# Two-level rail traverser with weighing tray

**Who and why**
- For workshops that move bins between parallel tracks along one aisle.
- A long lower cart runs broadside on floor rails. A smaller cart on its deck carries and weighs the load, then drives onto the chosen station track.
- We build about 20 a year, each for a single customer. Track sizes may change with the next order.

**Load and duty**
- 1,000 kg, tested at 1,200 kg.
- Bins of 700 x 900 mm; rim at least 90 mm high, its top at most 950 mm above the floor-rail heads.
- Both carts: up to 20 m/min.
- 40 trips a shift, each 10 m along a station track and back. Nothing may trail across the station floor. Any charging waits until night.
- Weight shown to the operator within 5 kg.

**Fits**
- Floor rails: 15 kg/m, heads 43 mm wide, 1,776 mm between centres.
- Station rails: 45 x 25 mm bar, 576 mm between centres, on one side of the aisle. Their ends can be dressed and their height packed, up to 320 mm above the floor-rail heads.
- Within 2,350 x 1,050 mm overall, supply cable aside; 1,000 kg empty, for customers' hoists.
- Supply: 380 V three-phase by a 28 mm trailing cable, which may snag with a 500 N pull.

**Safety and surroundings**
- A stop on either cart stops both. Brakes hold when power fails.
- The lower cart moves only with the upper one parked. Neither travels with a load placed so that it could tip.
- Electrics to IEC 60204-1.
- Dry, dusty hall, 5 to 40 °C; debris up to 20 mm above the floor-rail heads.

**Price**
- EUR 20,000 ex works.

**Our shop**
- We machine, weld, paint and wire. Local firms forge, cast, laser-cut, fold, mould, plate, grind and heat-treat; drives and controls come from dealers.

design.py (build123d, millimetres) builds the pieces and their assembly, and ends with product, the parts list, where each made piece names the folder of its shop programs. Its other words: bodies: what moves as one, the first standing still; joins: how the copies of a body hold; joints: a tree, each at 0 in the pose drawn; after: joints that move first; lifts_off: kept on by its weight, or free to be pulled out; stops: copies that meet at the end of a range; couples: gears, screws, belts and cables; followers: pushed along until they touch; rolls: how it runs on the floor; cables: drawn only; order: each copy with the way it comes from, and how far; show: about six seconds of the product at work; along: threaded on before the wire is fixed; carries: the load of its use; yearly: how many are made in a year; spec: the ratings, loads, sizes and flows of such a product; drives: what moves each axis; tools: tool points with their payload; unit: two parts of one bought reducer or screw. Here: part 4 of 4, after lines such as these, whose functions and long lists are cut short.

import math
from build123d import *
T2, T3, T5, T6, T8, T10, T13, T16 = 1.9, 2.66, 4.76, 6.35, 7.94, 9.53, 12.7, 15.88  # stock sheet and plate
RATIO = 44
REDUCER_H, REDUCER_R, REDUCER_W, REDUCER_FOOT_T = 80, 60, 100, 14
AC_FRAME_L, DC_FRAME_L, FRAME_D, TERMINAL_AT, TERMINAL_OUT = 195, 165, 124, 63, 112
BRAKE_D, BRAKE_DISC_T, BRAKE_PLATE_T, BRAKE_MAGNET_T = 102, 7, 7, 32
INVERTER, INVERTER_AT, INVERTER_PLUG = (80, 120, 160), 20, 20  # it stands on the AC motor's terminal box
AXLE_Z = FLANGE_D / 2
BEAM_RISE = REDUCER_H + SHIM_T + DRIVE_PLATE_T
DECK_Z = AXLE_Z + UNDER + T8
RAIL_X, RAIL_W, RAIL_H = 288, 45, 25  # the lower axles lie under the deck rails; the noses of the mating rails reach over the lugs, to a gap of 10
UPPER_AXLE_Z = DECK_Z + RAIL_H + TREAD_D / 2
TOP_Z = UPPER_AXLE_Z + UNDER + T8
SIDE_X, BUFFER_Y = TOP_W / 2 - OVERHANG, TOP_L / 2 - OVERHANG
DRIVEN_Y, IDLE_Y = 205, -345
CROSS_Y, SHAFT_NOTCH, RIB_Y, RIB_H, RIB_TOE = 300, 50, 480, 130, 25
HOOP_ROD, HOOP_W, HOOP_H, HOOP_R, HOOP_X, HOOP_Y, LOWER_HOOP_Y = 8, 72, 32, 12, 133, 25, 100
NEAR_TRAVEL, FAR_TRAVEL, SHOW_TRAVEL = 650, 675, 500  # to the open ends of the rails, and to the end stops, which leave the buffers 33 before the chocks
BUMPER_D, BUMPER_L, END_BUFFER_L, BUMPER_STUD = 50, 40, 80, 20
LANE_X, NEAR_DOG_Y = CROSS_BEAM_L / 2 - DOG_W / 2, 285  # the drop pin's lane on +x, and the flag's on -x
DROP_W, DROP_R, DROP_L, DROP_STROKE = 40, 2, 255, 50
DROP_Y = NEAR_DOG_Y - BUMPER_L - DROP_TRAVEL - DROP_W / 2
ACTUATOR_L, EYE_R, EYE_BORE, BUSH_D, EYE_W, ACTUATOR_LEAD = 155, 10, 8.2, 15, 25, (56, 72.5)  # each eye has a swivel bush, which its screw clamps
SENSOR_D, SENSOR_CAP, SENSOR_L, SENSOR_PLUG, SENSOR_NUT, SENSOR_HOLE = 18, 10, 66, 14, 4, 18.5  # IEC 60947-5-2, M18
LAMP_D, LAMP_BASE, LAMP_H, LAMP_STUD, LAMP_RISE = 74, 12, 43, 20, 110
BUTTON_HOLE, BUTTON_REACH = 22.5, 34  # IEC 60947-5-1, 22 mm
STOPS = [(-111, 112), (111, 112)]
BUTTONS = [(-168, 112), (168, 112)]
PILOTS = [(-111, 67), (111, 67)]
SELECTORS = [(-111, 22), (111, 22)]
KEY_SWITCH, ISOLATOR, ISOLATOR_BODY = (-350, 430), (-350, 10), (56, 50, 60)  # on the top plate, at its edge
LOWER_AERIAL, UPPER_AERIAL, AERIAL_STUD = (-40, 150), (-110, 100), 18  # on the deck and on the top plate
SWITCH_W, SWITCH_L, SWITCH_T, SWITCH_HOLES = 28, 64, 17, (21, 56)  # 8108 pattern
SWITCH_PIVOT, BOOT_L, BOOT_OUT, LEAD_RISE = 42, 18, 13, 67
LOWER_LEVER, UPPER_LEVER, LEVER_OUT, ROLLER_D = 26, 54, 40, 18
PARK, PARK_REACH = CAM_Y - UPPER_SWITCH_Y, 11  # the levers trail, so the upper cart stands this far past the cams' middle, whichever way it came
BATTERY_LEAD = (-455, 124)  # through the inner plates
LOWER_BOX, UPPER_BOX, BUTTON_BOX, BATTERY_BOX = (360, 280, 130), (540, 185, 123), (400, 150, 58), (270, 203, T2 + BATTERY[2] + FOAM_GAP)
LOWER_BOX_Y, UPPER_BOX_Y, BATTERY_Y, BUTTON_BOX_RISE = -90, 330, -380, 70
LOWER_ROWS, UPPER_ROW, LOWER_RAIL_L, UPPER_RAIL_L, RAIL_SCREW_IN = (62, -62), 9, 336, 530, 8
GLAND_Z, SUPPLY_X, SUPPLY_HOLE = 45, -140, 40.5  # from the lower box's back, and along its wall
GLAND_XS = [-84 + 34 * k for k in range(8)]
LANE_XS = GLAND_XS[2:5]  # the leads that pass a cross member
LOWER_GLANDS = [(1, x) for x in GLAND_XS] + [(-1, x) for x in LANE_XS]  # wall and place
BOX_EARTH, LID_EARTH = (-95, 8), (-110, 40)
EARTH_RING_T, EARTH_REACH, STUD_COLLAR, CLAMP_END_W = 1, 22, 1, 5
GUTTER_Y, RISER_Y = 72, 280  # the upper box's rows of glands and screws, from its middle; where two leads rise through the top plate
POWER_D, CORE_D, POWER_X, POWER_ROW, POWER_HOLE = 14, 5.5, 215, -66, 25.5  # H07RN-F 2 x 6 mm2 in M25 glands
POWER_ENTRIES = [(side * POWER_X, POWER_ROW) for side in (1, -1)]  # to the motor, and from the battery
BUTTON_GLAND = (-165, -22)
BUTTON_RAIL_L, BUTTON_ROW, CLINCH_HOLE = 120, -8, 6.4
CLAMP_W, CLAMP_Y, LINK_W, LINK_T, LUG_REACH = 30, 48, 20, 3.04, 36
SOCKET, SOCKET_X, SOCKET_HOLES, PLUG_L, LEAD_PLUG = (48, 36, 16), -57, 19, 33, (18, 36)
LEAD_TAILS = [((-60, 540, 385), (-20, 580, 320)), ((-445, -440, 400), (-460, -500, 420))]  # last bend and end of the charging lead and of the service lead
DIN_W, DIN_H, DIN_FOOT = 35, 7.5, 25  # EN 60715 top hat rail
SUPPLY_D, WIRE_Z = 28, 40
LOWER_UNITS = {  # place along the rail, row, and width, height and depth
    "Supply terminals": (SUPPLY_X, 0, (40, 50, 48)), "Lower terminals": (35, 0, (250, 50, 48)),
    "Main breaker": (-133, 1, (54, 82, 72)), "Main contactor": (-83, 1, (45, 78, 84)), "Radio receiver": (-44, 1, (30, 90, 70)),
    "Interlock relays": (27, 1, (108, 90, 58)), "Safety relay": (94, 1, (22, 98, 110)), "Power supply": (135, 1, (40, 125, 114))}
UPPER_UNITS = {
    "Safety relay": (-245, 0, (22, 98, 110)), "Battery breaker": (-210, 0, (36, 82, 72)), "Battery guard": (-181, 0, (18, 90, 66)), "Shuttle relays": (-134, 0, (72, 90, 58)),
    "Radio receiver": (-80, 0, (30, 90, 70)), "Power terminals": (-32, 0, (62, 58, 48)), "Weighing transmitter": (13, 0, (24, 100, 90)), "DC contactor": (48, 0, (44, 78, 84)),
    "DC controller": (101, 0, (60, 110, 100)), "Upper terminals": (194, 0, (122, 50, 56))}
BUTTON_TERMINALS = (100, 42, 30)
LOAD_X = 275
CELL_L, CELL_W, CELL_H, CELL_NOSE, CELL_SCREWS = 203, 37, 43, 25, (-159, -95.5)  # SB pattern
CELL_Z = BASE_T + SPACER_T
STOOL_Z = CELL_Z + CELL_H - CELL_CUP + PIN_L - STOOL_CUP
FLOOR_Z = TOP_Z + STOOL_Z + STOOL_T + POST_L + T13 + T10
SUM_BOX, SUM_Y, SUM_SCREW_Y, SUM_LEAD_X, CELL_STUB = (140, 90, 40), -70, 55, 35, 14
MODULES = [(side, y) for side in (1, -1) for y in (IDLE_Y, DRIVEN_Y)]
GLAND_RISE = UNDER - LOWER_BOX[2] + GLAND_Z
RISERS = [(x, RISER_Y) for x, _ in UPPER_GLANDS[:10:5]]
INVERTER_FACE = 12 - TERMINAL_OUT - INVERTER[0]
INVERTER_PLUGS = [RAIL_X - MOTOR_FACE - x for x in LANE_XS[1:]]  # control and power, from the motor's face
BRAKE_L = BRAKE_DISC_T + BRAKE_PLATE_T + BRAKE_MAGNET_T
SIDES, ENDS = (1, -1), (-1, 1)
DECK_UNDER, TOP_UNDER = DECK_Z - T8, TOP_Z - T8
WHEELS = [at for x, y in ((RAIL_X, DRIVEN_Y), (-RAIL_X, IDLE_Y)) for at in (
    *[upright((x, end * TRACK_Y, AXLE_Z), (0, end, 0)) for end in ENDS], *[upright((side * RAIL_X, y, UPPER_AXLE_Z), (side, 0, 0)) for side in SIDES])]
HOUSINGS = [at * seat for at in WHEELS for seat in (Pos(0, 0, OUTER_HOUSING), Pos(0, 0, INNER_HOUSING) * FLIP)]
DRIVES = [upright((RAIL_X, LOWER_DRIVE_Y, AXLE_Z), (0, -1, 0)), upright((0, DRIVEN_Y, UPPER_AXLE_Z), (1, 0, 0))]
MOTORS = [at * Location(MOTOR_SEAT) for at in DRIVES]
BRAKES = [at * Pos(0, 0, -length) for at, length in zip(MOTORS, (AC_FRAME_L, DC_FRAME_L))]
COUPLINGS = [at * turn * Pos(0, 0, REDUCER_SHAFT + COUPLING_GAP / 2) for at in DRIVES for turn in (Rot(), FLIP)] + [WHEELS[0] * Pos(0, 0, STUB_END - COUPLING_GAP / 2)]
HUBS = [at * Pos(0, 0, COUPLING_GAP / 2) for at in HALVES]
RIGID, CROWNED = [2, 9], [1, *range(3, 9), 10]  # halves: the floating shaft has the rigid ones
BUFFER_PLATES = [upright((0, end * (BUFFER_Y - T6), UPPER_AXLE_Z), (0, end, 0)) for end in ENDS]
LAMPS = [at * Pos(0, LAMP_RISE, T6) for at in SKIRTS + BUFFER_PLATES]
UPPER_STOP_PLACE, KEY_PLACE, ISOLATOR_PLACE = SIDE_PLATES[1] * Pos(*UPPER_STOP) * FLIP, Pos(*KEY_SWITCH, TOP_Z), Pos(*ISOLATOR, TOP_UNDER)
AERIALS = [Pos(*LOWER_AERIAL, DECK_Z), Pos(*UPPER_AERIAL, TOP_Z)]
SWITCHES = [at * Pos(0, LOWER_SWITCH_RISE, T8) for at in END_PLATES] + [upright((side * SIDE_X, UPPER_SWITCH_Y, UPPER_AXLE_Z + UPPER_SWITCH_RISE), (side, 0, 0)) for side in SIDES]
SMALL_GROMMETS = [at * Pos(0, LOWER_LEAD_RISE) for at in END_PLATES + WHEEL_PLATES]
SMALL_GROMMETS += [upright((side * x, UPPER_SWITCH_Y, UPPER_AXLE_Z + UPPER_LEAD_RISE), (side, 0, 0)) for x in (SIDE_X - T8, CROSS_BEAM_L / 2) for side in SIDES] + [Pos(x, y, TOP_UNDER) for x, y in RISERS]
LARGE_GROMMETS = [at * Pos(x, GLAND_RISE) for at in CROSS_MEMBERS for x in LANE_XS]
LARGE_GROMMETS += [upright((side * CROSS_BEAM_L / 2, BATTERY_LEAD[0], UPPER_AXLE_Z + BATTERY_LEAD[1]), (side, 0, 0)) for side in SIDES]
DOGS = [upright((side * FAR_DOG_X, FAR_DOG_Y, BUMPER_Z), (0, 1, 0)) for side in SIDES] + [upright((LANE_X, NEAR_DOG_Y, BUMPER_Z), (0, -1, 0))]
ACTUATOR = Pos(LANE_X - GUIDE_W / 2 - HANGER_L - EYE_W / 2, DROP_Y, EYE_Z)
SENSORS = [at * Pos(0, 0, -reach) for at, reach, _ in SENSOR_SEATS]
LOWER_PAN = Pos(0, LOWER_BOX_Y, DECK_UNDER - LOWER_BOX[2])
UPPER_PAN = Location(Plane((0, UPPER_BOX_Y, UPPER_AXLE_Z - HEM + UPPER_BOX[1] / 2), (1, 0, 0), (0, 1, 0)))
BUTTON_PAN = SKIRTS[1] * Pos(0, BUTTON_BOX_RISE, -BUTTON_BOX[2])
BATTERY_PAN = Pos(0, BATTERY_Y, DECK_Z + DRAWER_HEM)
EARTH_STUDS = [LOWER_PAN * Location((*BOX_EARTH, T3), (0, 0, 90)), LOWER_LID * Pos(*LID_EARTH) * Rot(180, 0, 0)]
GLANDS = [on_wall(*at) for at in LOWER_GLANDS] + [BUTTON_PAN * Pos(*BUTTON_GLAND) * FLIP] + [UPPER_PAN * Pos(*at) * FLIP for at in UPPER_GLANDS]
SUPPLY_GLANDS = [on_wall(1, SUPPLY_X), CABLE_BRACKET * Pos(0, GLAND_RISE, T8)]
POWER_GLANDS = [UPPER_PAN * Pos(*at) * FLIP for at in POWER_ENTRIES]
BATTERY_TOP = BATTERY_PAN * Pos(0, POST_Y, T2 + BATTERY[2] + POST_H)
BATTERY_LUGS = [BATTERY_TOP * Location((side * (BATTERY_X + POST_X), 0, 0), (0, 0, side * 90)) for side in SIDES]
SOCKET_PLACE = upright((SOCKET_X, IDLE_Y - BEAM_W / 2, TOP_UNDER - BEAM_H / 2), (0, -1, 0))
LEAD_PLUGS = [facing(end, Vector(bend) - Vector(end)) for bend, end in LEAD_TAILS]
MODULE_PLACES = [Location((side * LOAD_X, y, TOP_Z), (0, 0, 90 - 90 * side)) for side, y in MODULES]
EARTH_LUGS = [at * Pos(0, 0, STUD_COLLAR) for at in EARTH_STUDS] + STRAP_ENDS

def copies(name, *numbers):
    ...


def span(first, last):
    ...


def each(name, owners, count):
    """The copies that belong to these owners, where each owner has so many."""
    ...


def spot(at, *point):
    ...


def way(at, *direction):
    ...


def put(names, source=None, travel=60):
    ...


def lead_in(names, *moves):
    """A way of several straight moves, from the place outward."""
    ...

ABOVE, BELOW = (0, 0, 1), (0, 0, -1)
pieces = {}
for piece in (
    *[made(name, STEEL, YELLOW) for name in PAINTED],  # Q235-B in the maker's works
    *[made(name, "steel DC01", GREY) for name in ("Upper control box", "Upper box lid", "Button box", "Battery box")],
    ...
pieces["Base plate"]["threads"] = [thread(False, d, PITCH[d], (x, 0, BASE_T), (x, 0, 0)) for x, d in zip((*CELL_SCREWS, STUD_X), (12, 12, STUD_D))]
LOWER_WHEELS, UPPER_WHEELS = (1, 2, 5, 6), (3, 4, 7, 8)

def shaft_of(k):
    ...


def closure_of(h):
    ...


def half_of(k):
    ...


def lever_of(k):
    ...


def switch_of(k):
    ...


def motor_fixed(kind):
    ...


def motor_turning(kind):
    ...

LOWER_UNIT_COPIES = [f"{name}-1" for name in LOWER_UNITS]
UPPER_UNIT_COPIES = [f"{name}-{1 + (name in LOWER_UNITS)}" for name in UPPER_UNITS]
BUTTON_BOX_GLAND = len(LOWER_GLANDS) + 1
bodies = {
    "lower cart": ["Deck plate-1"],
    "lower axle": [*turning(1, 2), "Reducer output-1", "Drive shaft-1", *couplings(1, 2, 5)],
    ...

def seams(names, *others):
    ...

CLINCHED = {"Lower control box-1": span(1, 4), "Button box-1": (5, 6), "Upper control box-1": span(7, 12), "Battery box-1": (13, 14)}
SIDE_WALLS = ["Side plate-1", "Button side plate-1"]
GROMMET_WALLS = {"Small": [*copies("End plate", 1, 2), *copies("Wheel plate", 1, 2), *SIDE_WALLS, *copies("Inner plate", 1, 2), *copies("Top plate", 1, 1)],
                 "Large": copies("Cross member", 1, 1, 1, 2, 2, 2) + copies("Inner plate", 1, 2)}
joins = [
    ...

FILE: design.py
    *seams(["Top plate-1"], *copies("Weld nut", *span(1, 16))), *seams(["Drive plate-2", *copies("Cable hoop", *span(2, 5))], "Cross beam-1"),
    *seams(["Stop dog-3"], "Inner plate-1", "Park flag-1"), *seams(copies("Sensor bracket", 3, 4), "Inner plate-2"),
    *[seam for k, side_wall in enumerate(SIDE_WALLS, 1) for seam in (
        *seams([f"Rail chock-{k}"], f"Deck rail-{k}"), *seams(each("Lifting lug", [k], 2), f"End plate-{k}"), *seams(each("Lifting lug", [k + 2], 2), side_wall),
        *seams(copies("Seat plate", k, k + 4), f"End plate-{k}", f"Wheel plate-{k}"), *seams(copies("Seat plate", k + 2, k + 6), side_wall, f"Inner plate-{k}"),
        *seams([f"Stop dog-{k}"], f"Inner plate-{k}", f"Seat plate-{k + 6}"), *seams([f"Drawer runner-{k}", *copies("Hanger block", k, k + 2)], f"Inner plate-{k}"),
        *seams(copies("Hanger block", k + 4, k + 6), side_wall), *seams(each("Buffer lug", [k], 2), f"Buffer plate-{k}"),
        *seams([f"Tray side-{k}"], "Tray floor-1", *copies("Tray end", 1, 2)), *seams([f"Tray end-{k}"], "Tray floor-1"))],
    *[join for k in span(1, 4) for join in (*seams([f"Stool post-{k}"], f"Stool foot-{k}", f"Stool head-{k}"), [f"Thrust pad-{k}", f"Stool foot-{k}", "glue"], [f"Thrust pad-{k}", f"Rocker pin-{k}", "rests"])],
    *[join for k in span(1, 8) for join in ([f"Wheel-{k}", shaft_of(k), "press"], [f"Cover plug-{k}", f"Axle cover-{k}", "snap"], [f"Bore circlip-{k}", f"Bearing housing-{2 * k - 1}", "snap"])],
    *[join for h in span(1, 16) for join in (
        [f"Bearing inner ring-{h}", shaft_of((h + 1) // 2), "press"], [f"Shaft circlip-{h}", shaft_of((h + 1) // 2), "snap"],
        [f"Housing dowel-{h}", f"Bearing housing-{h}", "press"], [closure_of(h), f"Bearing housing-{h}", "press"])],
    *[[nut, box, "press"] for box, nuts in CLINCHED.items() for nut in copies("Clinch nut", *nuts)],
    *[[name, f"Drive plate-{k}", "press"] for k in (1, 2) for name in each("Reducer dowel", [k], 2)],

    *[[f"{size} grommet-{k}", wall, "snap"] for size, walls in GROMMET_WALLS.items() for k, wall in enumerate(walls, 1)],
    *[[f"{name}-1", f"Lower DIN rail-{row + 1}", "snap"] for name, (_, row, _) in LOWER_UNITS.items()],
    *[[name, "Upper DIN rail-1", "snap"] for name in UPPER_UNIT_COPIES], ["Button terminals-1", "Button DIN rail-1", "snap"],
    *[[name, rail, join] for k, rail in enumerate((*copies("Lower DIN rail", 1, 2), "Upper DIN rail-1"), 1) for name in each("End clamp", [k], 2) for join in ("clamp", "snap")],
    ["Battery pad-1", "Battery clamp-1", "glue"],
    ["Lid foam-1", "Upper box lid-1", "glue"], *seams(copies("Lid bar", 1, 2), "Upper box lid-1"),
]


# Order of assembly: each cart is built upside down and turned over; the ways are given as it stands in use
def out_of(at, travel=60):
    return way(at, 0, 0, 1), travel


def back_of(at, travel=60):
    return way(at, 0, 0, -1), travel


def hub_steps(k):
    at = HUBS[k - 1]
    return [put(f"Coupling key-{k}", ABOVE, 20), put(half_of(k), *back_of(at)), put(f"Set screw-{k}", way(at, 1, 0, 0), 20)]


def wheel_set(k):
    at, housings = WHEELS[k - 1], (2 * k - 1, 2 * k)
    groups = [{"group": f"housing {h}", "steps": [
        put(f"Bearing housing-{h}"), put([f"Bearing inner ring-{h}", f"Bearing outer ring-{h}"], *back_of(HOUSINGS[h - 1], 40)),
        *[put(f"Bore circlip-{k}", *back_of(HOUSINGS[h - 1], 20))] * (h % 2), put(f"Housing dowel-{h}", ABOVE, 20)]} for h in housings]
    steps = [put(shaft_of(k)), put(f"Wheel key-{k}", ABOVE, 20), put(f"Wheel-{k}", *out_of(at, 120)), put(f"Wheel spacer-{k}", *out_of(at))]
    for h in housings:
        steps += [put(name, *out_of(HOUSINGS[h - 1], 140)) for name in (f"@housing {h}", f"Shaft circlip-{h}", closure_of(h))]
    if k <= 4:
        steps += hub_steps({1: 10, 2: 4, 3: 6, 4: 8}[k])
    return [*groups, {"group": f"wheel set {k}", "steps": steps}]


def gear_motor(k, kind):
    return {"group": f"gear motor {k}", "steps": [
        put([f"Reducer {part}-{k}" for part in ("case", "input", "output")]), put(motor_fixed(kind) + motor_turning(kind), *back_of(MOTORS[k - 1])),
        put(each("Motor screw", [k], 4), *back_of(MOTORS[k - 1], 30)), *hub_steps(4 * k - 3), *hub_steps(4 * k - 1)]}


def lamp_steps(k):
    return [put([f"Lamp base-{k}", f"Lamp lens-{k}"], *out_of(LAMPS[k - 1], 30)), put(f"Lamp nut-{k}", *back_of(LAMPS[k - 1], 20))]


def outside_fittings(wheels, switches, small, large):
    steps = [put(f"{size} grommet-{k}", *out_of(places[k - 1], 15)) for size, places, numbers in (("Small", SMALL_GROMMETS, small), ("Large", LARGE_GROMMETS, large)) for k in numbers]
    for k in wheels:
        steps += [put(f"Axle cover-{k}", *out_of(WHEELS[k - 1])), put(each("Cover screw", [k], 3), *back_of(WHEELS[k - 1], 20)), put(f"Cover plug-{k}", *out_of(WHEELS[k - 1], 20))]
    for k in switches:
        steps += [put(switch_of(k) + lever_of(k), *out_of(SWITCHES[k - 1])), put(each("Switch screw", [k], 4), *out_of(SWITCHES[k - 1], 30))]
    return steps


def running_gear(k, wheels):
    """The seats are levelled with shims. The gear motor and each wheel set go up on their own dowels; the coupling flanges slide past each other."""
    steps = [put(each("Reducer dowel", [k], 2), BELOW, 20), put(f"Reducer shim-{k}", BELOW, 220), put(f"@gear motor {k}", BELOW, 320), put(each("Reducer screw", [k], 4), BELOW, 30)]
    return steps + [step for w in wheels for step in (put(each("Seat shim", [w], 2), BELOW, 200), put(f"@wheel set {w}", BELOW, 260), put(each("Housing screw", [w], 4), BELOW, 40))]


def coupling_steps(*numbers):
    """Screws and nuts come up from below, two on each side of the shaft."""
    return [lead_in(copies(name, *[4 * k - 4 + i for i in bolts]), way(COUPLINGS[k - 1], 0, 0, reach), way(COUPLINGS[k - 1], side * 25, 0, 0), (0, 0, -120))
            for k in numbers for name, reach in (("Coupling screw", 32), ("Coupling nut", -12)) for side, bolts in ((1, (1, 4)), (-1, (2, 3)))]


def sensor_steps(k, *way_in):
    at = SENSORS[k - 1]
    return [put(f"Sensor-{k}", *back_of(at, 85)), put(f"Sensor nut-{2 * k - 1}", *back_of(at, 55)), lead_in(f"Sensor nut-{2 * k}", way(at, 0, 0, 55), *way_in)]


def clinched_box(box, pan):
    return [put(box), put(copies("Clinch nut", *CLINCHED[box]), *back_of(pan, 10))]


def wiring(pan, glands, rails, screws, units):
    steps = [step for k in glands for step in (put(f"Gland-{k}", *out_of(GLANDS[k - 1], 15)), put(f"Gland nut-{k}", *back_of(GLANDS[k - 1], 12)))]
    return [*steps, put(rails, *out_of(pan, 160)), put(copies("Rail screw", *screws), *out_of(pan, 20)), put(units, *out_of(pan, 160))]


def aerial_steps(k):
    return [put(f"Aerial-{k}", ABOVE, 25), put(f"Aerial nut-{k}", BELOW, 15)]


def earth_steps(k):
    return [put(f"{name}-{k}", *out_of(EARTH_STUDS[k - 1], 20)) for name in ("Earth lug", "Earth nut")]


def gland_steps(name, places):
    return [step for k, at in enumerate(places, 1) for step in (put(f"{name}-{k}", *out_of(at, 20)), put(f"{name} nut-{k}", *back_of(at, 15)))]


def weigh_module(k):
    return [put(f"Base plate-{k}", ABOVE), put(each("Base screw", [k], 4), ABOVE), put(f"Earth lug-{2 * k + 1}", ABOVE), put(f"Earth screw-{2 * k - 1}", ABOVE),
            put(f"Stop stud-{k}", ABOVE), put(f"Stud nut-{k}", ABOVE, 130), put(f"Overload nut-{k}", ABOVE),
            put(f"Cell spacer-{k}", ABOVE), put(f"Load cell-{k}", ABOVE), put(each("Cell screw", [k], 2), ABOVE, 80), put(f"Rocker pin-{k}", ABOVE), put(f"@stool {k}", ABOVE), put(f"Lift-off nut-{k}", ABOVE, 80)]


def pair(name):
    return copies(name, 1, 2)


order = [
    {"group": "lower pan", "steps": [*clinched_box("Lower control box-1", LOWER_PAN), put("Earth stud-1", ABOVE)]},
    {"group": "lower frame", "steps": [
        put("Deck plate-1"), put("@lower pan", BELOW), put("Cable bracket-1", BELOW), put("Pin guide-1", BELOW), put("Hanger block-9", BELOW), put(pair("Long beam"), BELOW), put("Guide stay-1", BELOW),
        put(["Drive plate-1", "Cable hoop-1"], BELOW), put(pair("Cross member"), BELOW, 200), put(pair("Wheel plate"), BELOW, 200), put(pair("Sensor bracket"), (0, 1, 0)),
        put(pair("End plate"), BELOW, 200), put(copies("Seat plate", *LOWER_WHEELS), BELOW, 200), put("Skirt-1", (1, 0, 0)), put("Button skirt-1", (-1, 0, 0)), put(copies("Rib", *span(1, 4)), BELOW, 200),
        put(copies("Weld stud", *span(1, 4)), (1, 0, 0), 20), put([*pair("End stop"), "Deck flag-1"], ABOVE), put(pair("Deck rail"), ABOVE), put(pair("Rail chock"), ABOVE), put(pair("Park cam"), ABOVE),
        put(copies("Lifting lug", 1, 2), (0, -1, 0)), put(copies("Lifting lug", 3, 4), (0, 1, 0))]},
    {"group": "upper frame", "steps": [
        put("Top plate-1"), put(copies("Weld nut", *span(1, 16)), BELOW), put(pair("Cross beam"), BELOW), put(["Drive plate-2", *copies("Cable hoop", *span(2, 5))], BELOW), put(pair("Inner plate"), BELOW, 200),
        put(SIDE_WALLS, BELOW, 200), put(copies("Seat plate", *UPPER_WHEELS), BELOW, 200), put([*copies("Hanger block", *span(1, 8)), *pair("Drawer runner")], BELOW, 200),
        put([*copies("Stop dog", 1, 2, 3), *copies("Sensor bracket", 3, 4)], BELOW, 200), put("Park flag-1", (0, 1, 0)),
        put(copies("Lifting lug", 5, 6), (1, 0, 0)), put(copies("Lifting lug", 7, 8), (-1, 0, 0))]},
    *[{"group": f"buffer plate {k}", "steps": [put(f"Buffer plate-{k}"), put(each("Buffer lug", [k], 2), *back_of(BUFFER_PLATES[k - 1])), *lamp_steps(k + 2)]} for k in (1, 2)],
    {"group": "drop pin", "steps": [put("Drop pin-1"), put("Hanger block-10", (-1, 0, 0))]},
    {"group": "tray", "steps": [put("Tray floor-1"), put("Tray side-1", (1, 0, 0)), put("Tray side-2", (-1, 0, 0)), put("Tray end-1", (0, -1, 0)), put("Tray end-2", (0, 1, 0))]},
    *[{"group": f"stool {k}", "steps": [put(f"Stool foot-{k}"), put(f"Stool post-{k}", ABOVE), put(f"Stool head-{k}", ABOVE),
                                       put(f"Thrust pad-{k}", BELOW, 20), put(f"Earth lug-{2 * k + 2}", BELOW, 20), put(f"Earth screw-{2 * k}", BELOW, 20)]} for k in span(1, 4)],
    gear_motor(1, "AC"), gear_motor(2, "DC"), *[group for k in span(1, 8) for group in wheel_set(k)],
    {"group": "drive shaft", "steps": [put("Drive shaft-1"), *[step for k in RIGID for step in hub_steps(k)]]},
    {"group": "lower lid", "steps": [put("Lower box lid-1"), put("Earth stud-2", BELOW), *earth_steps(2)]},
    {"group": "button box", "steps": [*clinched_box("Button box-1", BUTTON_PAN), *wiring(BUTTON_PAN, [BUTTON_BOX_GLAND], "Button DIN rail-1", (5, 6), "Button terminals-1")]},
    {"group": "upper box", "steps": [*clinched_box("Upper control box-1", UPPER_PAN), *gland_steps("Power gland", POWER_GLANDS),
                                     *wiring(UPPER_PAN, span(BUTTON_BOX_GLAND + 1, len(GLANDS)), "Upper DIN rail-1", (7, 8), UPPER_UNIT_COPIES), put(copies("End clamp", 5, 6), *out_of(UPPER_PAN, 160))]},
    {"group": "padded clamp", "steps": [put("Battery clamp-1"), put("Battery pad-1", BELOW)]},
    {"group": "upper lid", "steps": [put("Upper box lid-1"), put(pair("Lid bar"), *back_of(UPPER_PAN)), put("Lid foam-1", *back_of(UPPER_PAN))]},
    {"group": "battery pack", "steps": [
        *clinched_box("Battery box-1", BATTERY_PAN), put(pair("Battery"), ABOVE, 200), put("@padded clamp", ABOVE), put(copies("Lid screw", 5, 6), ABOVE, 20),
        put(["Battery link-1", "Battery fuse-1", "Battery lug-1"], ABOVE), put(copies("Post screw", *span(1, 4)), ABOVE, 20)]},
    {"group": "upper cart", "steps": [
        put("@upper frame"), *outside_fittings(UPPER_WHEELS, (3, 4), span(5, 10), (7, 8)), *aerial_steps(2),
        put(["Stop body-3", "Stop mushroom-3"], *out_of(UPPER_STOP_PLACE)), put("Button nut-9", *back_of(UPPER_STOP_PLACE, 35)), put("Key switch-1", ABOVE), put("Button nut-10", BELOW, 35),
        put("Isolator body-1", BELOW), put("Button nut-11", ABOVE, 35), put("Isolator handle-1", ABOVE, 20), put("Handle screw-1", ABOVE, 30),
        *running_gear(2, UPPER_WHEELS), *coupling_steps(3, 4), lead_in(pair("End buffer"), (0, BUMPER_STUD + 1, 0), (0, 0, -60)), put("Bumper-1", *out_of(DOGS[2], 25)), *sensor_steps(4), *sensor_steps(5),
        put("@upper box", *out_of(UPPER_PAN, 200)), put(copies("Box screw", *span(1, 4)), *out_of(UPPER_PAN, 130)), put(copies("Lid spacer", *span(1, 4)), *out_of(UPPER_PAN)), put("@upper lid", *out_of(UPPER_PAN)), put(copies("Lid screw", *span(1, 4)), *out_of(UPPER_PAN, 20)),
        put(["Battery socket-1", "Battery plug-1"], *out_of(SOCKET_PLACE)), put(pair("Socket screw"), *out_of(SOCKET_PLACE, 25)),
        put("@battery pack", (0, -1, 0), 240), put(copies("Box screw", 9, 10), (0, -1, 0), 30),
        *[put(f"@buffer plate {k}", *out_of(BUFFER_PLATES[k - 1])) for k in (1, 2)], put(copies("Box screw", *span(5, 8)), BELOW, 30),
        *[step for k in span(1, 4) for step in weigh_module(k)], put("Summing box-1", ABOVE), put(pair("Summing box screw"), ABOVE, 20), put("@tray", ABOVE, 120), put(copies("Tray screw", *span(1, 16)), ABOVE, 30),
        put("Charging plug-1", *back_of(LEAD_PLUGS[0], 20)), put("Service plug-1", *back_of(LEAD_PLUGS[1], 20))]},
    put("@lower frame"), *outside_fittings(LOWER_WHEELS, (1, 2), span(1, 4), span(1, 6)), *lamp_steps(1), *lamp_steps(2),
    *[put([f"{kind} {part}-{k}" for part in parts], (-1, 0, 0)) for kind, *parts in (("Stop", "body", "mushroom"), ("Button", "body", "cap"), ("Pilot", "lamp"), ("Selector", "body", "handle")) for k in (1, 2)],
    put(copies("Button nut", *span(1, 8)), (1, 0, 0), 35), lead_in("@button box", (32, 0, 0), (0, 0, -220)), put(copies("Button box nut", *span(1, 4)), (1, 0, 0), 20),
    *gland_steps("Supply gland", SUPPLY_GLANDS), *earth_steps(1), *wiring(LOWER_PAN, span(1, len(LOWER_GLANDS)), pair("Lower DIN rail"), span(1, 4), LOWER_UNIT_COPIES), put(copies("End clamp", *span(1, 4)), ABOVE, 160),
    *aerial_steps(1), *[step for k in (1, 2) for step in sensor_steps(k, (0, 50, 0), (0, 0, -120))], *sensor_steps(3),
    put("@drop pin", BELOW, 200), put(["Actuator case-1", "Actuator rod-1"], (-1, 0, 0)), lead_in(["Actuator screw-1", "Rod screw-1"], (-55, 0, 0), (0, 0, -220)),
    *running_gear(1, LOWER_WHEELS), put("@drive shaft", BELOW, 200), *coupling_steps(1, 2, 5),
    put("Lid gasket-1", ABOVE), put("@lower lid", ABOVE), put(copies("Hatch screw", *span(1, 8)), ABOVE, 20),
    put("@upper cart", ABOVE, 150),
]


# Electrics of the lower cart
# 380 V 3-phase, 3 A: trailing cable > supply terminals > main breaker C6 > main contactor > power cable 4 x 1.5 > inverter on the AC motor (2.3 A, 3.5 A peak) > motor (2 A).
#   The earth core ends on the supply terminals; the box, which is welded to the frame, and its lid have a wire and a stud each, and the power cable carries earth on. The isolator is at the wall.
# 170 V DC, 0.15 A: the inverter's own half-wave rectifier (0.45 x 380) > brake cable 2 x 0.75 > brake coil.
# 24 V DC, 3 A of 5: main breaker > power supply > safety relay, interlock relays, radio, lamps 1 and 2, switches 1 and 2, sensors 1 to 3, the actuator (1 A),
#   the inverter's control cable (6 x 0.5) and the button cable (18 x 0.5). Both stops lie in series on the safety relay, which drops the main contactor, and with it the brake.
#   Switches 1 and 2 are the end limits and nothing else; each opens the run input for its own direction.
#   Each station has a steel flag 296 long, 30 above the floor rail (trackside, not drawn). With sensor 1 or 2 over it the cart ramps to 1.2 m/min, in 110 of the 290 between them;
#   with both it stops within 1 and is docked: the rails are in line within 7, its skew on the floor rails included. The tapered ends of the deck rails, and the like on the mating rails, lead the wheels over.
#   The drop pin sinks only while the cart stands docked, and rises only while sensor 3 sees the upper cart parked. The cart travels only with that signal and the pin up.
# Electrics of the upper cart
# 24 V DC, 21 A, 42 A peak: two batteries > fuse 40 A > battery plug > cable 2 x 6 mm2 > isolator > battery breaker C32 > DC contactor > DC controller > motor cable 2 x 6 > DC motor; its brake output > brake coil.
# 24 V DC, 1.3 A: battery breaker > battery guard > fuse 4 A > safety relay, shuttle relays, radio, weighing transmitter, lamps 3 and 4, switches 3 and 4, sensors 4 and 5, and the cable (10 x 0.5) to stop 3 and the key switch.
#   Stop 3 and the radio's stop relays, a pair for the handset and a pair for the link between the carts, lie in series on the safety relay, which drops the contactor, whose mirror contact it watches, and the controller's enable.
#   The link passes the stops and the pin's signal between the carts, and a lost link stops both.
#   Recovery, with the lower cart dead: the key switch bridges the link's pair alone, so stop 3 and the handset's stop stay live, and its third contact holds the cart to 3 m/min toward the end stops, past sensor 5.
#   It moves, with its lamps sounding, only while the handset's button is held. From 580 on the hatch over the main breaker is free.
#   Sensor 4 holds the cart to 3 m/min from 105 to -175. Running toward the open ends, switch 3 stops it between -23.5 and -27.5; coming back from a station, switch 4 stops it between -4.5 and -0.5.
#   In both places the park flag covers all of sensor 3's face, with 14 or more to spare, and the pin rises 32 or more clear of the bumper. The cart goes on toward the open ends only with the pin down.
#   Sensor 5 blocks the way toward the end stops from 570 on; with 1 t the brake (1100 N) stops the cart 90 later, 15 short of them.
#   If it fails, the two end buffers take the 80 J in 31, at 0.37 g: the idle wheels stay down under a centred load, and lift 6, half a flange, under one at the edge of its zone.
#   Charging plug > fuse 10 A > power terminals; its third pole holds the drive off while the charger is plugged in.
# 10 V DC, 0.12 A: weighing transmitter > summing box > four cells, each read singly; the weight goes to the handset by radio. The service plug takes a calibrator. Charger and handset are loose and not drawn.
#   Load zone: when the cells over one axle carry under a fifth of the whole (1 t at 105 toward the driven end), the transmitter's relay sounds the lamps, blanks the weight and holds both carts.
#   That is long before a stool meets its lift-off nut (1 t at 230), and a third of the way to where the cart would tip onto its feet (310).
def cable(body, d, finish, *corners, radii=None):
    """A cable that runs straight between corners and rounds each of them."""
    corners, radii = [Vector(c) for c in corners], radii or [3.3 * d] * len(corners)
    runs = [(b - a).normalized() for a, b in zip(corners, corners[1:])]
    marks = [(corners[0], runs[0])]
    for corner, before, after, radius in zip(corners[1:], runs, runs[1:], radii):
        lead = radius * math.tan(math.radians(before.get_angle(after)) / 2)
        marks += [(corner - before * lead, before), (corner + after * lead, after)]
    marks.append((corners[-1], runs[-1]))
    marks = [mark for mark, later in zip(marks, marks[1:]) if (later[0] - mark[0]).length > 0.5] + marks[-1:]
    return {"d": d, "finish": finish, "through": [[body, [round(v, 2) for v in at], [round(v, 4) for v in run]] for at, run in marks]}


def wire(body, pan, finish, start, end, across, z=WIRE_Z, d=3):
    """Panel wiring between two terminals (x, y) of one box, along the lane y = across."""
    lane = [(start[0], across), (end[0], across)] if start[0] != end[0] else []
    return cable(body, d, finish, *[spot(pan, x, y, z) for x, y in (start, *lane, end)])


def terminal(units, rows, name, side, along=0):
    x, row, size = units[name]
    return x + along, rows[row] + side * size[1] / 2


BLACK, PALE, RED, EARTH, CONTROL = "black rubber", "#d8d0c4 plastic", "#c01414 plastic", "#8aa020 plastic", "#2050c0 plastic"


def low(name, side, along=0):
    return terminal(LOWER_UNITS, LOWER_ROWS, name, side, along)


def high(name, side, along=0):
    return terminal(UPPER_UNITS, [UPPER_ROW], name, side, along)


def strip(x):
    return (x, low("Lower terminals", -1)[1])


def from_lower(k):
    side, x = LOWER_GLANDS[k]
    return spot(LOWER_PAN, x, low("Lower terminals" if side > 0 else "Interlock relays", side)[1], GLAND_Z)


def from_upper(x, unit, along=0, side=-1):
    """From a unit of the upper box to the line of the gland at x, above or below it."""
    return [spot(UPPER_PAN, x + along, high(unit, side)[1], GLAND_Z), spot(UPPER_PAN, x, side * GUTTER_Y, GLAND_Z)]


def power_end(k):
    """From the end of the sheath in the upper box, out through a power gland."""
    return [spot(POWER_GLANDS[k], 0, 0, z) for z in (-SHEATH_END, 80)]


def power_core(k, colour, beside, z, unit, x):
    """One core of a power cable, from the end of its sheath to a terminal at x."""
    start = POWER_ENTRIES[k][0] + beside
    corners = [(start, POWER_ROW, SHEATH_END), (start, POWER_ROW, z), *[(x, POWER_ROW, z)] * (x != start), (x, high(unit, -1)[1], z)]
    return cable("upper cart", CORE_D, colour, *[spot(UPPER_PAN, *at) for at in corners])


def lamp_end(k, back=0):
    return spot(LAMPS[k - 1], 0, 0, -10 - back)


def lug_end(k, back=0):
    return spot(EARTH_LUGS[k - 1], 0, EARTH_REACH + back, 2.5)


def through_hoops(x, lane, unit, along=0):
    """From a gland of the upper box down into a lane under the cross beam, which two hoops keep above the coupling."""
    return [*from_upper(x, unit, along), (x, DRIVEN_Y + 80, GUTTER_Z), (lane, DRIVEN_Y + 50, HIGH_Z)]


def to_sensor(k, back):
    return [spot(SENSORS[k - 1], 0, 0, SENSOR_L + SENSOR_PLUG + out) for out in (back, 0)]


def to_aerial(k, z):
    end = spot(AERIALS[k - 1], 0, 0, -6)
    return [(*end[:2], z), end]


def to_plug(k):
    return [LEAD_TAILS[k][0], spot(LEAD_PLUGS[k], 0, 0, LEAD_PLUG[1] - 8)]


def to_switch(k, back):
    return [spot(SWITCHES[k - 1], 0, y, z) for y, z in ((LEAD_RISE, -back), (LEAD_RISE, BOOT_OUT), (SWITCH_L / 2 + 8, BOOT_OUT))]


def to_isolator(end, z):
    return [(x, ISOLATOR[1] + end * ISOLATOR_BODY[1] / 4, z) for x in (-POWER_X, ISOLATOR[0] + ISOLATOR_BODY[0] / 2)]


def to_motor(back):
    return [spot(MOTORS[1], -TERMINAL_OUT - out, 0, -TERMINAL_AT) for out in (back, 0)]


def to_brake(k, back):
    return [spot(BRAKES[k], -BRAKE_D / 2 - out, 0, BRAKE_MAGNET_T / 2 - BRAKE_L) for out in (back, 0)]


BUTTON_X, AERIAL_X, FAR_X, _, _, ACTUATOR_X, PARK_X, LAMP_X = GLAND_XS
LANE_Z, LAMP_Z, HOOP_Z, LOOSE_Z = AXLE_Z + GLAND_RISE, AXLE_Z + LAMP_RISE, AXLE_Z + BEAM_RISE - 21, SUPPLY_D / 2
GUTTER_Z, HIGH_Z, UPPER_LAMP_Z, BATTERY_LEAD_Z = spot(UPPER_PAN, 0, -GUTTER_Y, 0)[2], UPPER_AXLE_Z + REDUCER_H, UPPER_AXLE_Z + LAMP_RISE, UPPER_AXLE_Z + BATTERY_LEAD[1]
SUPPLY_END, PAST_CROSS, SHEATH_END = LOWER_BOX[1] / 2 - 15, CROSS_Y + 30, 14
POWER_Z, LAMP_LANE, UNDER_TOP = spot(POWER_GLANDS[0], 0, 0, 0)[2], 229, TOP_UNDER - 4.5
INVERTER_MIDDLE, BRAKE_AT = INVERTER_FACE + INVERTER[0] / 2, BRAKE_MAGNET_T / 2 - BRAKE_L - AC_FRAME_L
RADIO, RADIO_TOP = low("Radio receiver", 0), T3 + DIN_H + LOWER_UNITS["Radio receiver"][2][2]
lower_leads = [
    cable("lower cart", SUPPLY_D, BLACK, spot(LOWER_PAN, SUPPLY_X, SUPPLY_END, GLAND_Z), (SUPPLY_X, 265, LANE_Z), (-310, 250, 35), (-430, 0, LOOSE_Z), (-640, -260, LOOSE_Z),
          (-920, -640, LOOSE_Z), (-860, -1020, LOOSE_Z), (-620, -1380, LOOSE_Z), (-430, -1560, LOOSE_Z), radii=(86, 120, 400, 900, 480, 700, 900)),
    *[cable("lower cart", 4, colour, *[spot(LOWER_PAN, SUPPLY_X + x, y, GLAND_Z) for y in (SUPPLY_END, low("Supply terminals", 1)[1])])
      for x, colour in zip((-9, -3, 3, 9), ("#6a3a1a plastic", "black plastic", "#808080 plastic", EARTH))],
    *[cable("lower cart", d, BLACK, from_lower(k), (GLAND_XS[k], PAST_CROSS, LANE_Z), *[spot(MOTORS[0], INVERTER_FACE - INVERTER_PLUG - back, 0, -at) for back in (20, 0)])
      for k, d, at in zip((3, 4), (7, 10), INVERTER_PLUGS)],
    cable("lower cart", 6, BLACK, *[spot(MOTORS[0], INVERTER_MIDDLE, 0, z) for z in (-INVERTER_AT - INVERTER[2], BRAKE_AT)], to_brake(0, 0)[1]),
    cable("lower cart", 10, BLACK, from_lower(0), (BUTTON_X, 120, LANE_Z), (BUTTON_X, 215, LANE_Z + 50), (-190, 215, LANE_Z + 50), *[spot(BUTTON_PAN, *BUTTON_GLAND, z) for z in (-115, 12)]),
    cable("lower cart", 6, BLACK, from_lower(7), (LAMP_X, LOWER_HOOP_Y, LANE_Z), (230, LOWER_HOOP_Y, HOOP_Z), (365, LOWER_HOOP_Y, HOOP_Z), (365, 50, LAMP_Z), (365, 0, LAMP_Z), lamp_end(1)),
    cable("lower cart", 5, BLACK, from_lower(9), (LANE_XS[1], -PAST_CROSS, LANE_Z), *to_switch(1, 400)),
    cable("lower cart", 5, BLACK, from_lower(2), (FAR_X, PAST_CROSS, LANE_Z), (-215, 400, LANE_Z), (-215, 700, LANE_Z), *to_switch(2, 250)),
    *[cable("lower cart", 5, BLACK, from_lower(k), (LOWER_GLANDS[k][1], -PAST_CROSS, LANE_Z), *to_sensor(sensor, 52)) for k, sensor in ((8, 1), (10, 2))],
    cable("lower cart", 5, BLACK, from_lower(6), (PARK_X, 225, LANE_Z), (LANE_X, 270, LANE_Z), *to_sensor(3, 35)),
    cable("lower cart", 5, BLACK, from_lower(5), (ACTUATOR_X, 80, LANE_Z), *[spot(ACTUATOR, 0, -ACTUATOR_LEAD[0] - back, -ACTUATOR_LEAD[1]) for back in (8, 0)]),
    cable("lower cart", 4, BLACK, *[spot(LOWER_PAN, *at) for at in ((*RADIO, RADIO_TOP), (*RADIO, 100), (AERIAL_X, 108, 100), (AERIAL_X, 108, GLAND_Z))], (AERIAL_X, 100, LANE_Z), *to_aerial(1, LANE_Z)),
]
earth_leads = [
    cable("lower cart", 3, EARTH, spot(LOWER_PAN, *low("Supply terminals", -1), 14), spot(LOWER_PAN, SUPPLY_X, BOX_EARTH[1], 14), lug_end(1, 5), lug_end(1)),
    cable("lower cart", 3, EARTH, *[spot(LOWER_PAN, *at) for at in ((*low("Supply terminals", 0), T3 + DIN_H + LOWER_UNITS["Supply terminals"][2][2]), (*low("Supply terminals", 0), 110), (-70, 110, 115), (-20, 0, 120))],
          lug_end(2, 35), lug_end(2)),
]
BUTTON_FACES, BUTTON_BACKS = [BUTTON_ROW + side * BUTTON_TERMINALS[1] / 2 for side in SIDES], BUTTON_BOX[2] + T6 - BUTTON_REACH
button_leads = [
    cable("lower cart", 3, CONTROL, *[spot(BUTTON_PAN, *at) for at in ((*BUTTON_GLAND, 12), (*BUTTON_GLAND, 26), (-BUTTON_TERMINALS[0] / 2, BUTTON_GLAND[1], 26))]),
    *[cable("lower cart", 3, RED, *[spot(BUTTON_PAN, *at) for at in ((x / 4, BUTTON_FACES[y < BUTTON_BOX_RISE], z), (x / 4, y - BUTTON_BOX_RISE, z), (x, y - BUTTON_BOX_RISE, z), (x, y - BUTTON_BOX_RISE, BUTTON_BACKS))])
      for places, z in ((STOPS, 18), (BUTTONS + SELECTORS, 11)) for x, y in places],
    *[cable("lower cart", 3, RED, *[spot(BUTTON_PAN, a, y - BUTTON_BOX_RISE, z) for a, z in ((math.copysign(BUTTON_TERMINALS[0] / 2, x), 18), (x, 18), (x, BUTTON_BACKS))]) for x, y in PILOTS],
    cable("lower cart", 3, RED, spot(BUTTON_PAN, 0, BUTTON_FACES[0], 22), lamp_end(2, 32), lamp_end(2)),
]
lower_wires = [wire("lower cart", LOWER_PAN, *run) for run in (
    (BLACK, low("Supply terminals", -1), low("Main breaker", 1, -7), None),
    (BLACK, low("Main breaker", -1), low("Main contactor", -1, -10), -122),
    (BLACK, low("Main contactor", 1), strip(low("Main contactor", 1)[0]), None),
    (BLACK, low("Main breaker", 1, 18), low("Power supply", 1, -12), 18, 65),
    (RED, low("Safety relay", -1), low("Main contactor", -1, 12), -125, 70),
    (CONTROL, low("Radio receiver", -1, -8), low("Interlock relays", -1, -25), -120, 25),
    *[(colour, low(name, 1, core), strip(low(name, 1, core)[0]), None) for name in ("Power supply", "Safety relay", "Interlock relays", "Radio receiver") for colour, core in ((RED, -5), (CONTROL, 5))],
)]
SOCKET_LEADS = [spot(SOCKET_PLACE, SOCKET[0] / 2 + PLUG_L, side * SOCKET_HOLES / 2, SOCKET[2] / 2) for side in SIDES]
(_, SOCKET_Y, PLUS_Z), (_, _, MINUS_Z), (_, POSTS_Y, POSTS_Z) = *SOCKET_LEADS, spot(BATTERY_TOP, 0, 0, 5)
upper_leads = [
    cable("upper cart", POWER_D, BLACK, *power_end(0), (POWER_X, 110, POWER_Z), *to_motor(POWER_X - TERMINAL_OUT)),
    *[power_core(0, colour, beside, z, "DC controller", x) for colour, beside, z, x in ((RED, -3.5, 62, 124), (BLACK, 3.5, 75, 112))],
    cable("upper cart", 6, BLACK, *through_hoops(105, 137, "DC controller"), (137, -100, HIGH_Z), *to_brake(1, 86)),
    *[cable("upper cart", 5, PALE, *through_hoops(side * 140, side * 153, unit), (side * 153, -100, HIGH_Z), *to_switch(k, SIDE_X - 153)) for k, side, unit in ((3, 1, "Upper terminals"), (4, -1, "Shuttle relays"))],
    cable("upper cart", 5, BLACK, *from_upper(250, "Upper terminals"), (250, 295, GUTTER_Z), (LAMP_LANE, 255, GUTTER_Z), *[(x, BATTERY_LEAD[0], BATTERY_LEAD_Z) for x in (LAMP_LANE, 150)], lamp_end(3, 29), lamp_end(3)),
    cable("upper cart", 5, BLACK, *[spot(UPPER_PAN, x, y, 30) for x, y in ((165, high("Upper terminals", -1)[1]), (165, -54), (95, -54), (70, -GUTTER_Y))], (70, RISER_Y, GUTTER_Z),
          *[(110, y, UNDER_TOP) for y in (RISER_Y, 478)], (70, 465, UPPER_LAMP_Z), lamp_end(4, 27), lamp_end(4)),
    cable("upper cart", 4, BLACK, *through_hoops(-70, UPPER_AERIAL[0], "Radio receiver"), *to_aerial(2, HIGH_Z)),
    cable("upper cart", 5, BLACK, *from_upper(-105, "Shuttle relays", side=1), *[(-105, RISER_Y, z) for z in (GUTTER_Z - 2 * GUTTER_Y, UPPER_AXLE_Z + 25)], *to_sensor(4, 37)),
    cable("upper cart", 5, BLACK, *through_hoops(-105, -133, "Shuttle relays"), (-133, -180, HIGH_Z), (-LANE_X, -255, UPPER_AXLE_Z + 15), *to_sensor(5, 27)),
    cable("upper cart", 9, BLACK, *from_upper(-250, "Safety relay"), *[(x, 272, GUTTER_Z) for x in (-250, -320)], *[spot(UPPER_STOP_PLACE, 5, 0, -BUTTON_REACH - back) for back in (40, 0)]),
    cable("upper cart", 7, BLACK, *[spot(UPPER_STOP_PLACE, -5, 0, -BUTTON_REACH - back) for back in (0, 40)], *[spot(KEY_PLACE, 0, 0, -BUTTON_REACH - back) for back in (32, 0)]),
    cable("upper cart", POWER_D, BLACK, *power_end(1), *to_isolator(1, POWER_Z)),
    *[power_core(1, colour, beside, GLAND_Z, "Battery breaker", beside - POWER_X) for colour, beside in ((RED, 3.5), (BLACK, -3.5))],
    cable("upper cart", POWER_D, BLACK, *[spot(SOCKET_PLACE, -SOCKET[0] / 2 - out, 0, SOCKET[2] / 2) for out in (0, 25)],
          *[(x, y, BATTERY_LEAD_Z) for x, y in ((-155, BATTERY_LEAD[0]), (-240, BATTERY_LEAD[0]), (-240, -396), (-POWER_X, -360))], *to_isolator(-1, BATTERY_LEAD_Z), radii=[3.1 * POWER_D] * 7),
    cable("upper cart", CORE_D, RED, spot(BATTERY_LUGS[0], 0, LUG_REACH, 5), (48, POSTS_Y, POSTS_Z), (25, SOCKET_Y, PLUS_Z), SOCKET_LEADS[0]),
    cable("upper cart", CORE_D, BLACK, spot(BATTERY_LUGS[1], 0, LUG_REACH, 5), (-55, POSTS_Y, POSTS_Z), (-35, POSTS_Y, MINUS_Z), (60, POSTS_Y, MINUS_Z), (60, SOCKET_Y, MINUS_Z), SOCKET_LEADS[1]),
    cable("upper cart", 6, PALE, *from_upper(RISERS[1][0], "Power terminals"), *[(*RISERS[1], z) for z in (GUTTER_Z, TOP_Z + 40)],
          (-50, 470, TOP_Z + 25), (-35, 565, TOP_Z - 10), (-45, 545, 420), (-85, 530, 370), (-110, 530, 430), (-20, 520, 450), (10, 520, 400), *to_plug(0)),
]
upper_wires = [wire("upper cart", UPPER_PAN, colour, high(start, 1, a), high(end, 1, b), GUTTER_Y + 10, z, d) for colour, start, a, end, b, z, d in (
    (RED, "Battery breaker", 8, "Power terminals", -20, 20, 4), (RED, "Power terminals", 20, "DC contactor", -10, 20, 4), (RED, "DC contactor", 12, "DC controller", -10, 30, 4),
    (BLACK, "Battery breaker", -8, "DC controller", 5, 49, 4), (RED, "Battery guard", 4, "Power terminals", 0, 26, 3), (RED, "Battery guard", -4, "Upper terminals", 0, 37, 3),
    (RED, "Safety relay", -5, "DC contactor", 0, 62, 3), (CONTROL, "Safety relay", 5, "Radio receiver", 8, 68, 3), (CONTROL, "Shuttle relays", 15, "DC controller", 20, 56, 3),
    (CONTROL, "Shuttle relays", -25, "Radio receiver", 0, 43, 3), (RED, "Weighing transmitter", -5, "Upper terminals", -40, 14, 3), (BLACK, "Weighing transmitter", 5, "Upper terminals", -30, 43, 3),
    (CONTROL, "Shuttle relays", -5, "Weighing transmitter", 0, 32, 3))]
SUM_Z, SUM_END = TOP_Z + SUM_BOX[2] / 2, SUM_BOX[0] / 2 + CELL_STUB

weighing_leads = [
    *[cable("upper cart", 5, PALE, *[spot(at, x, 0, CELL_Z + CELL_H / 2) for x in (CELL_NOSE - CELL_L - CELL_STUB, SUM_LEAD_X - LOAD_X)],
            *[(side * SUM_LEAD_X, SUM_Y + math.copysign(SUM_BOX[1] / 2 + CELL_STUB + back, y), SUM_Z) for back in (50, 0)]) for at, (side, y) in zip(MODULE_PLACES, MODULES)],
    *[cable("upper cart", 4, EARTH, lug_end(2 * k + 1), lug_end(2 * k + 1, 12), spot(at, -38, 52, STOOL_Z - 32), lug_end(2 * k + 2, 14), lug_end(2 * k + 2)) for k, at in enumerate(MODULE_PLACES, 1)],
    cable("upper cart", 5, PALE, *from_upper(RISERS[0][0], "Weighing transmitter", -16), *[(*RISERS[0], z) for z in (GUTTER_Z, TOP_Z + 35)],
          *[(x, y, TOP_Z + 8) for x, y in ((35, 215), (45, 120), (115, 20))], (115, SUM_Y, SUM_Z), (SUM_END, SUM_Y, SUM_Z)),
    cable("upper cart", 6, PALE, (-SUM_END, SUM_Y, SUM_Z), (-150, SUM_Y, SUM_Z), (-330, -230, TOP_Z + 8), (-420, -300, TOP_Z + 8), (-420, -355, 450), (-425, -420, 400),
          (-430, -350, 360), (-435, -320, 440), (-440, -400, 460), *to_plug(1)),
]
cables = lower_leads + earth_leads + button_leads + lower_wires + upper_leads + upper_wires + weighing_leads


def hinge(name, on, at, axis, **more):
    return {"name": name, "type": "hinge", "on": on, "moves": name, "at": at, "axis": axis, **more}


ALONG_X, ALONG_Y = [1, 0, 0], [0, 1, 0]
product = {
    "name": "Two-level rail traverser with weighing tray",
    "yearly": 20,
    "pieces": pieces,
    "bodies": bodies,
    "joins": joins,
    "joints": [
        hinge("lower axle", "lower cart", spot(DRIVES[0], 0, 0, 0), ALONG_Y),
        hinge("lower rotor", "lower cart", spot(MOTORS[0], 0, 0, 0), ALONG_X),
        *[hinge(f"wheel {k}", "lower cart", spot(WHEELS[k - 1], 0, 0, 0), ALONG_Y) for k in (5, 6)],
        {"name": "drop stop", "type": "slide", "on": "lower cart", "moves": "drop stop", "at": [LANE_X, DROP_Y, DECK_Z], "axis": [0, 0, 1], "range": [-DROP_STROKE, 0]},
        # Its weight keeps the upper cart on the rails. With the lower cart docked and the pin down it runs on past their open ends, onto rails that stand 25 proud
        {"name": "shuttle", "type": "slide", "on": "lower cart", "moves": "upper cart", "at": [0, 0, DECK_Z + RAIL_H], "axis": ALONG_Y, "range": [-NEAR_TRAVEL, FAR_TRAVEL], "lifts_off": True,
         "after": {"drop stop": -DROP_STROKE}},
        hinge("upper axle", "upper cart", spot(DRIVES[1], 0, 0, 0), ALONG_X),
        hinge("upper rotor", "upper cart", spot(MOTORS[1], 0, 0, 0), ALONG_Y),
        *[hinge(f"wheel {k}", "upper cart", spot(WHEELS[k - 1], 0, 0, 0), ALONG_X) for k in (7, 8)],
        # Each lever is sprung to its middle inside its switch and swings 70 both ways. Trackside cams move 1 and 2; 3 and 4 are each listed for the run that it stops
        *[hinge(f"lever {k}", "lower cart", spot(SWITCHES[k - 1], 0, -SWITCH_PIVOT, LEVER_OUT), ALONG_Y, range=[-70, 70], holds_by="load") for k in (1, 2)],
        *[hinge(f"lever {k}", "upper cart", spot(SWITCHES[k - 1], 0, -SWITCH_PIVOT, LEVER_OUT), ALONG_X, range=swing) for k, swing in ((3, [0, 70]), (4, [-70, 0]))],
    ],
    "stops": [{"joint": "shuttle", "at": FAR_TRAVEL, "between": [f"End buffer-{k}", f"End stop-{k}"]} for k in (1, 2)],
    # Each motor drives its axle, and the upper axle drives the shuttle, pressed on the rails by the cart's weight; the couples are listed from the output back
    "couples": [
        {"follows": "lower rotor", "drive": "lower axle", "ratio": RATIO, "between": ["Reducer input-1", "Reducer output-1"], "unit": True},
        {"follows": "upper axle", "drive": "shuttle", "between": ["Wheel-3", "Deck rail-1"], "friction": True},
        {"follows": "wheel 7", "drive": "shuttle", "between": ["Wheel-7", "Deck rail-1"], "friction": True},
        {"follows": "wheel 8", "drive": "shuttle", "between": ["Wheel-8", "Deck rail-2"], "friction": True},
        {"follows": "upper rotor", "drive": "upper axle", "ratio": RATIO, "between": ["Reducer input-2", "Reducer output-2"], "unit": True},
    ],
    "followers": [{"joint": f"lever {k + 2}", "between": [f"Switch roller-{k + 2}", f"Park cam-{k}"], "toward": toward} for k, toward in ((1, -1), (2, 1))],
    "rolls": {"along": ALONG_X, "wheels": [["lower axle", "Wheel-1"], ["lower axle", "Wheel-2"], ["wheel 5", "Wheel-5"], ["wheel 6", "Wheel-6"]], "driven_by": "lower axle"},
    "drives": [  # motor torque x 44 x 0.95; 20 m/min on the 200 tread
        {"joint": "lower axle", "by": ["AC motor stator-1", "AC motor rotor-1"], "rated": 210, "peak": 400, "speed": 191, "brake": True},
        {"joint": "shuttle", "by": ["DC motor stator-1", "DC motor rotor-1"], "rated": 1050, "peak": 2100, "speed": 333, "brake": True},
        {"joint": "drop stop", "by": ["Actuator case-1", "Actuator rod-1"], "rated": 150, "peak": 200, "speed": 25, "brake": True},
    ],
    "tools": [{"on": "Tray floor-1", "at": [0, 0, FLOOR_Z], "payload_kg": 1000}],  # with its centre of gravity within 100 of the tray's middle, which the cells watch
    "carries": [{"on": ["Tray floor-1"], "newtons": 11800}],  # 120% of the rating
    "cables": cables,
    "order": order,
    "show": [
        {"move": {"shuttle": PARK - PARK_REACH}, "seconds": 0.3},
        {"move": {"lower axle": 360}, "seconds": 1.2},
        {"move": {"drop stop": -DROP_STROKE}, "seconds": 0.3},
        {"move": {"shuttle": SHOW_TRAVEL}, "seconds": 0.9},
        {"light": True, "seconds": 0.3},
        {"move": {"shuttle": -SHOW_TRAVEL}, "seconds": 1.6},
        {"move": {"shuttle": PARK + PARK_REACH}, "seconds": 0.9},
        {"move": {"drop stop": 0}, "seconds": 0.3},
        {"move": {"lower axle": 0}, "seconds": 1.2},
    ],
    "spec": {"grams": 770000, "volts": 380, "watts": 900},
}
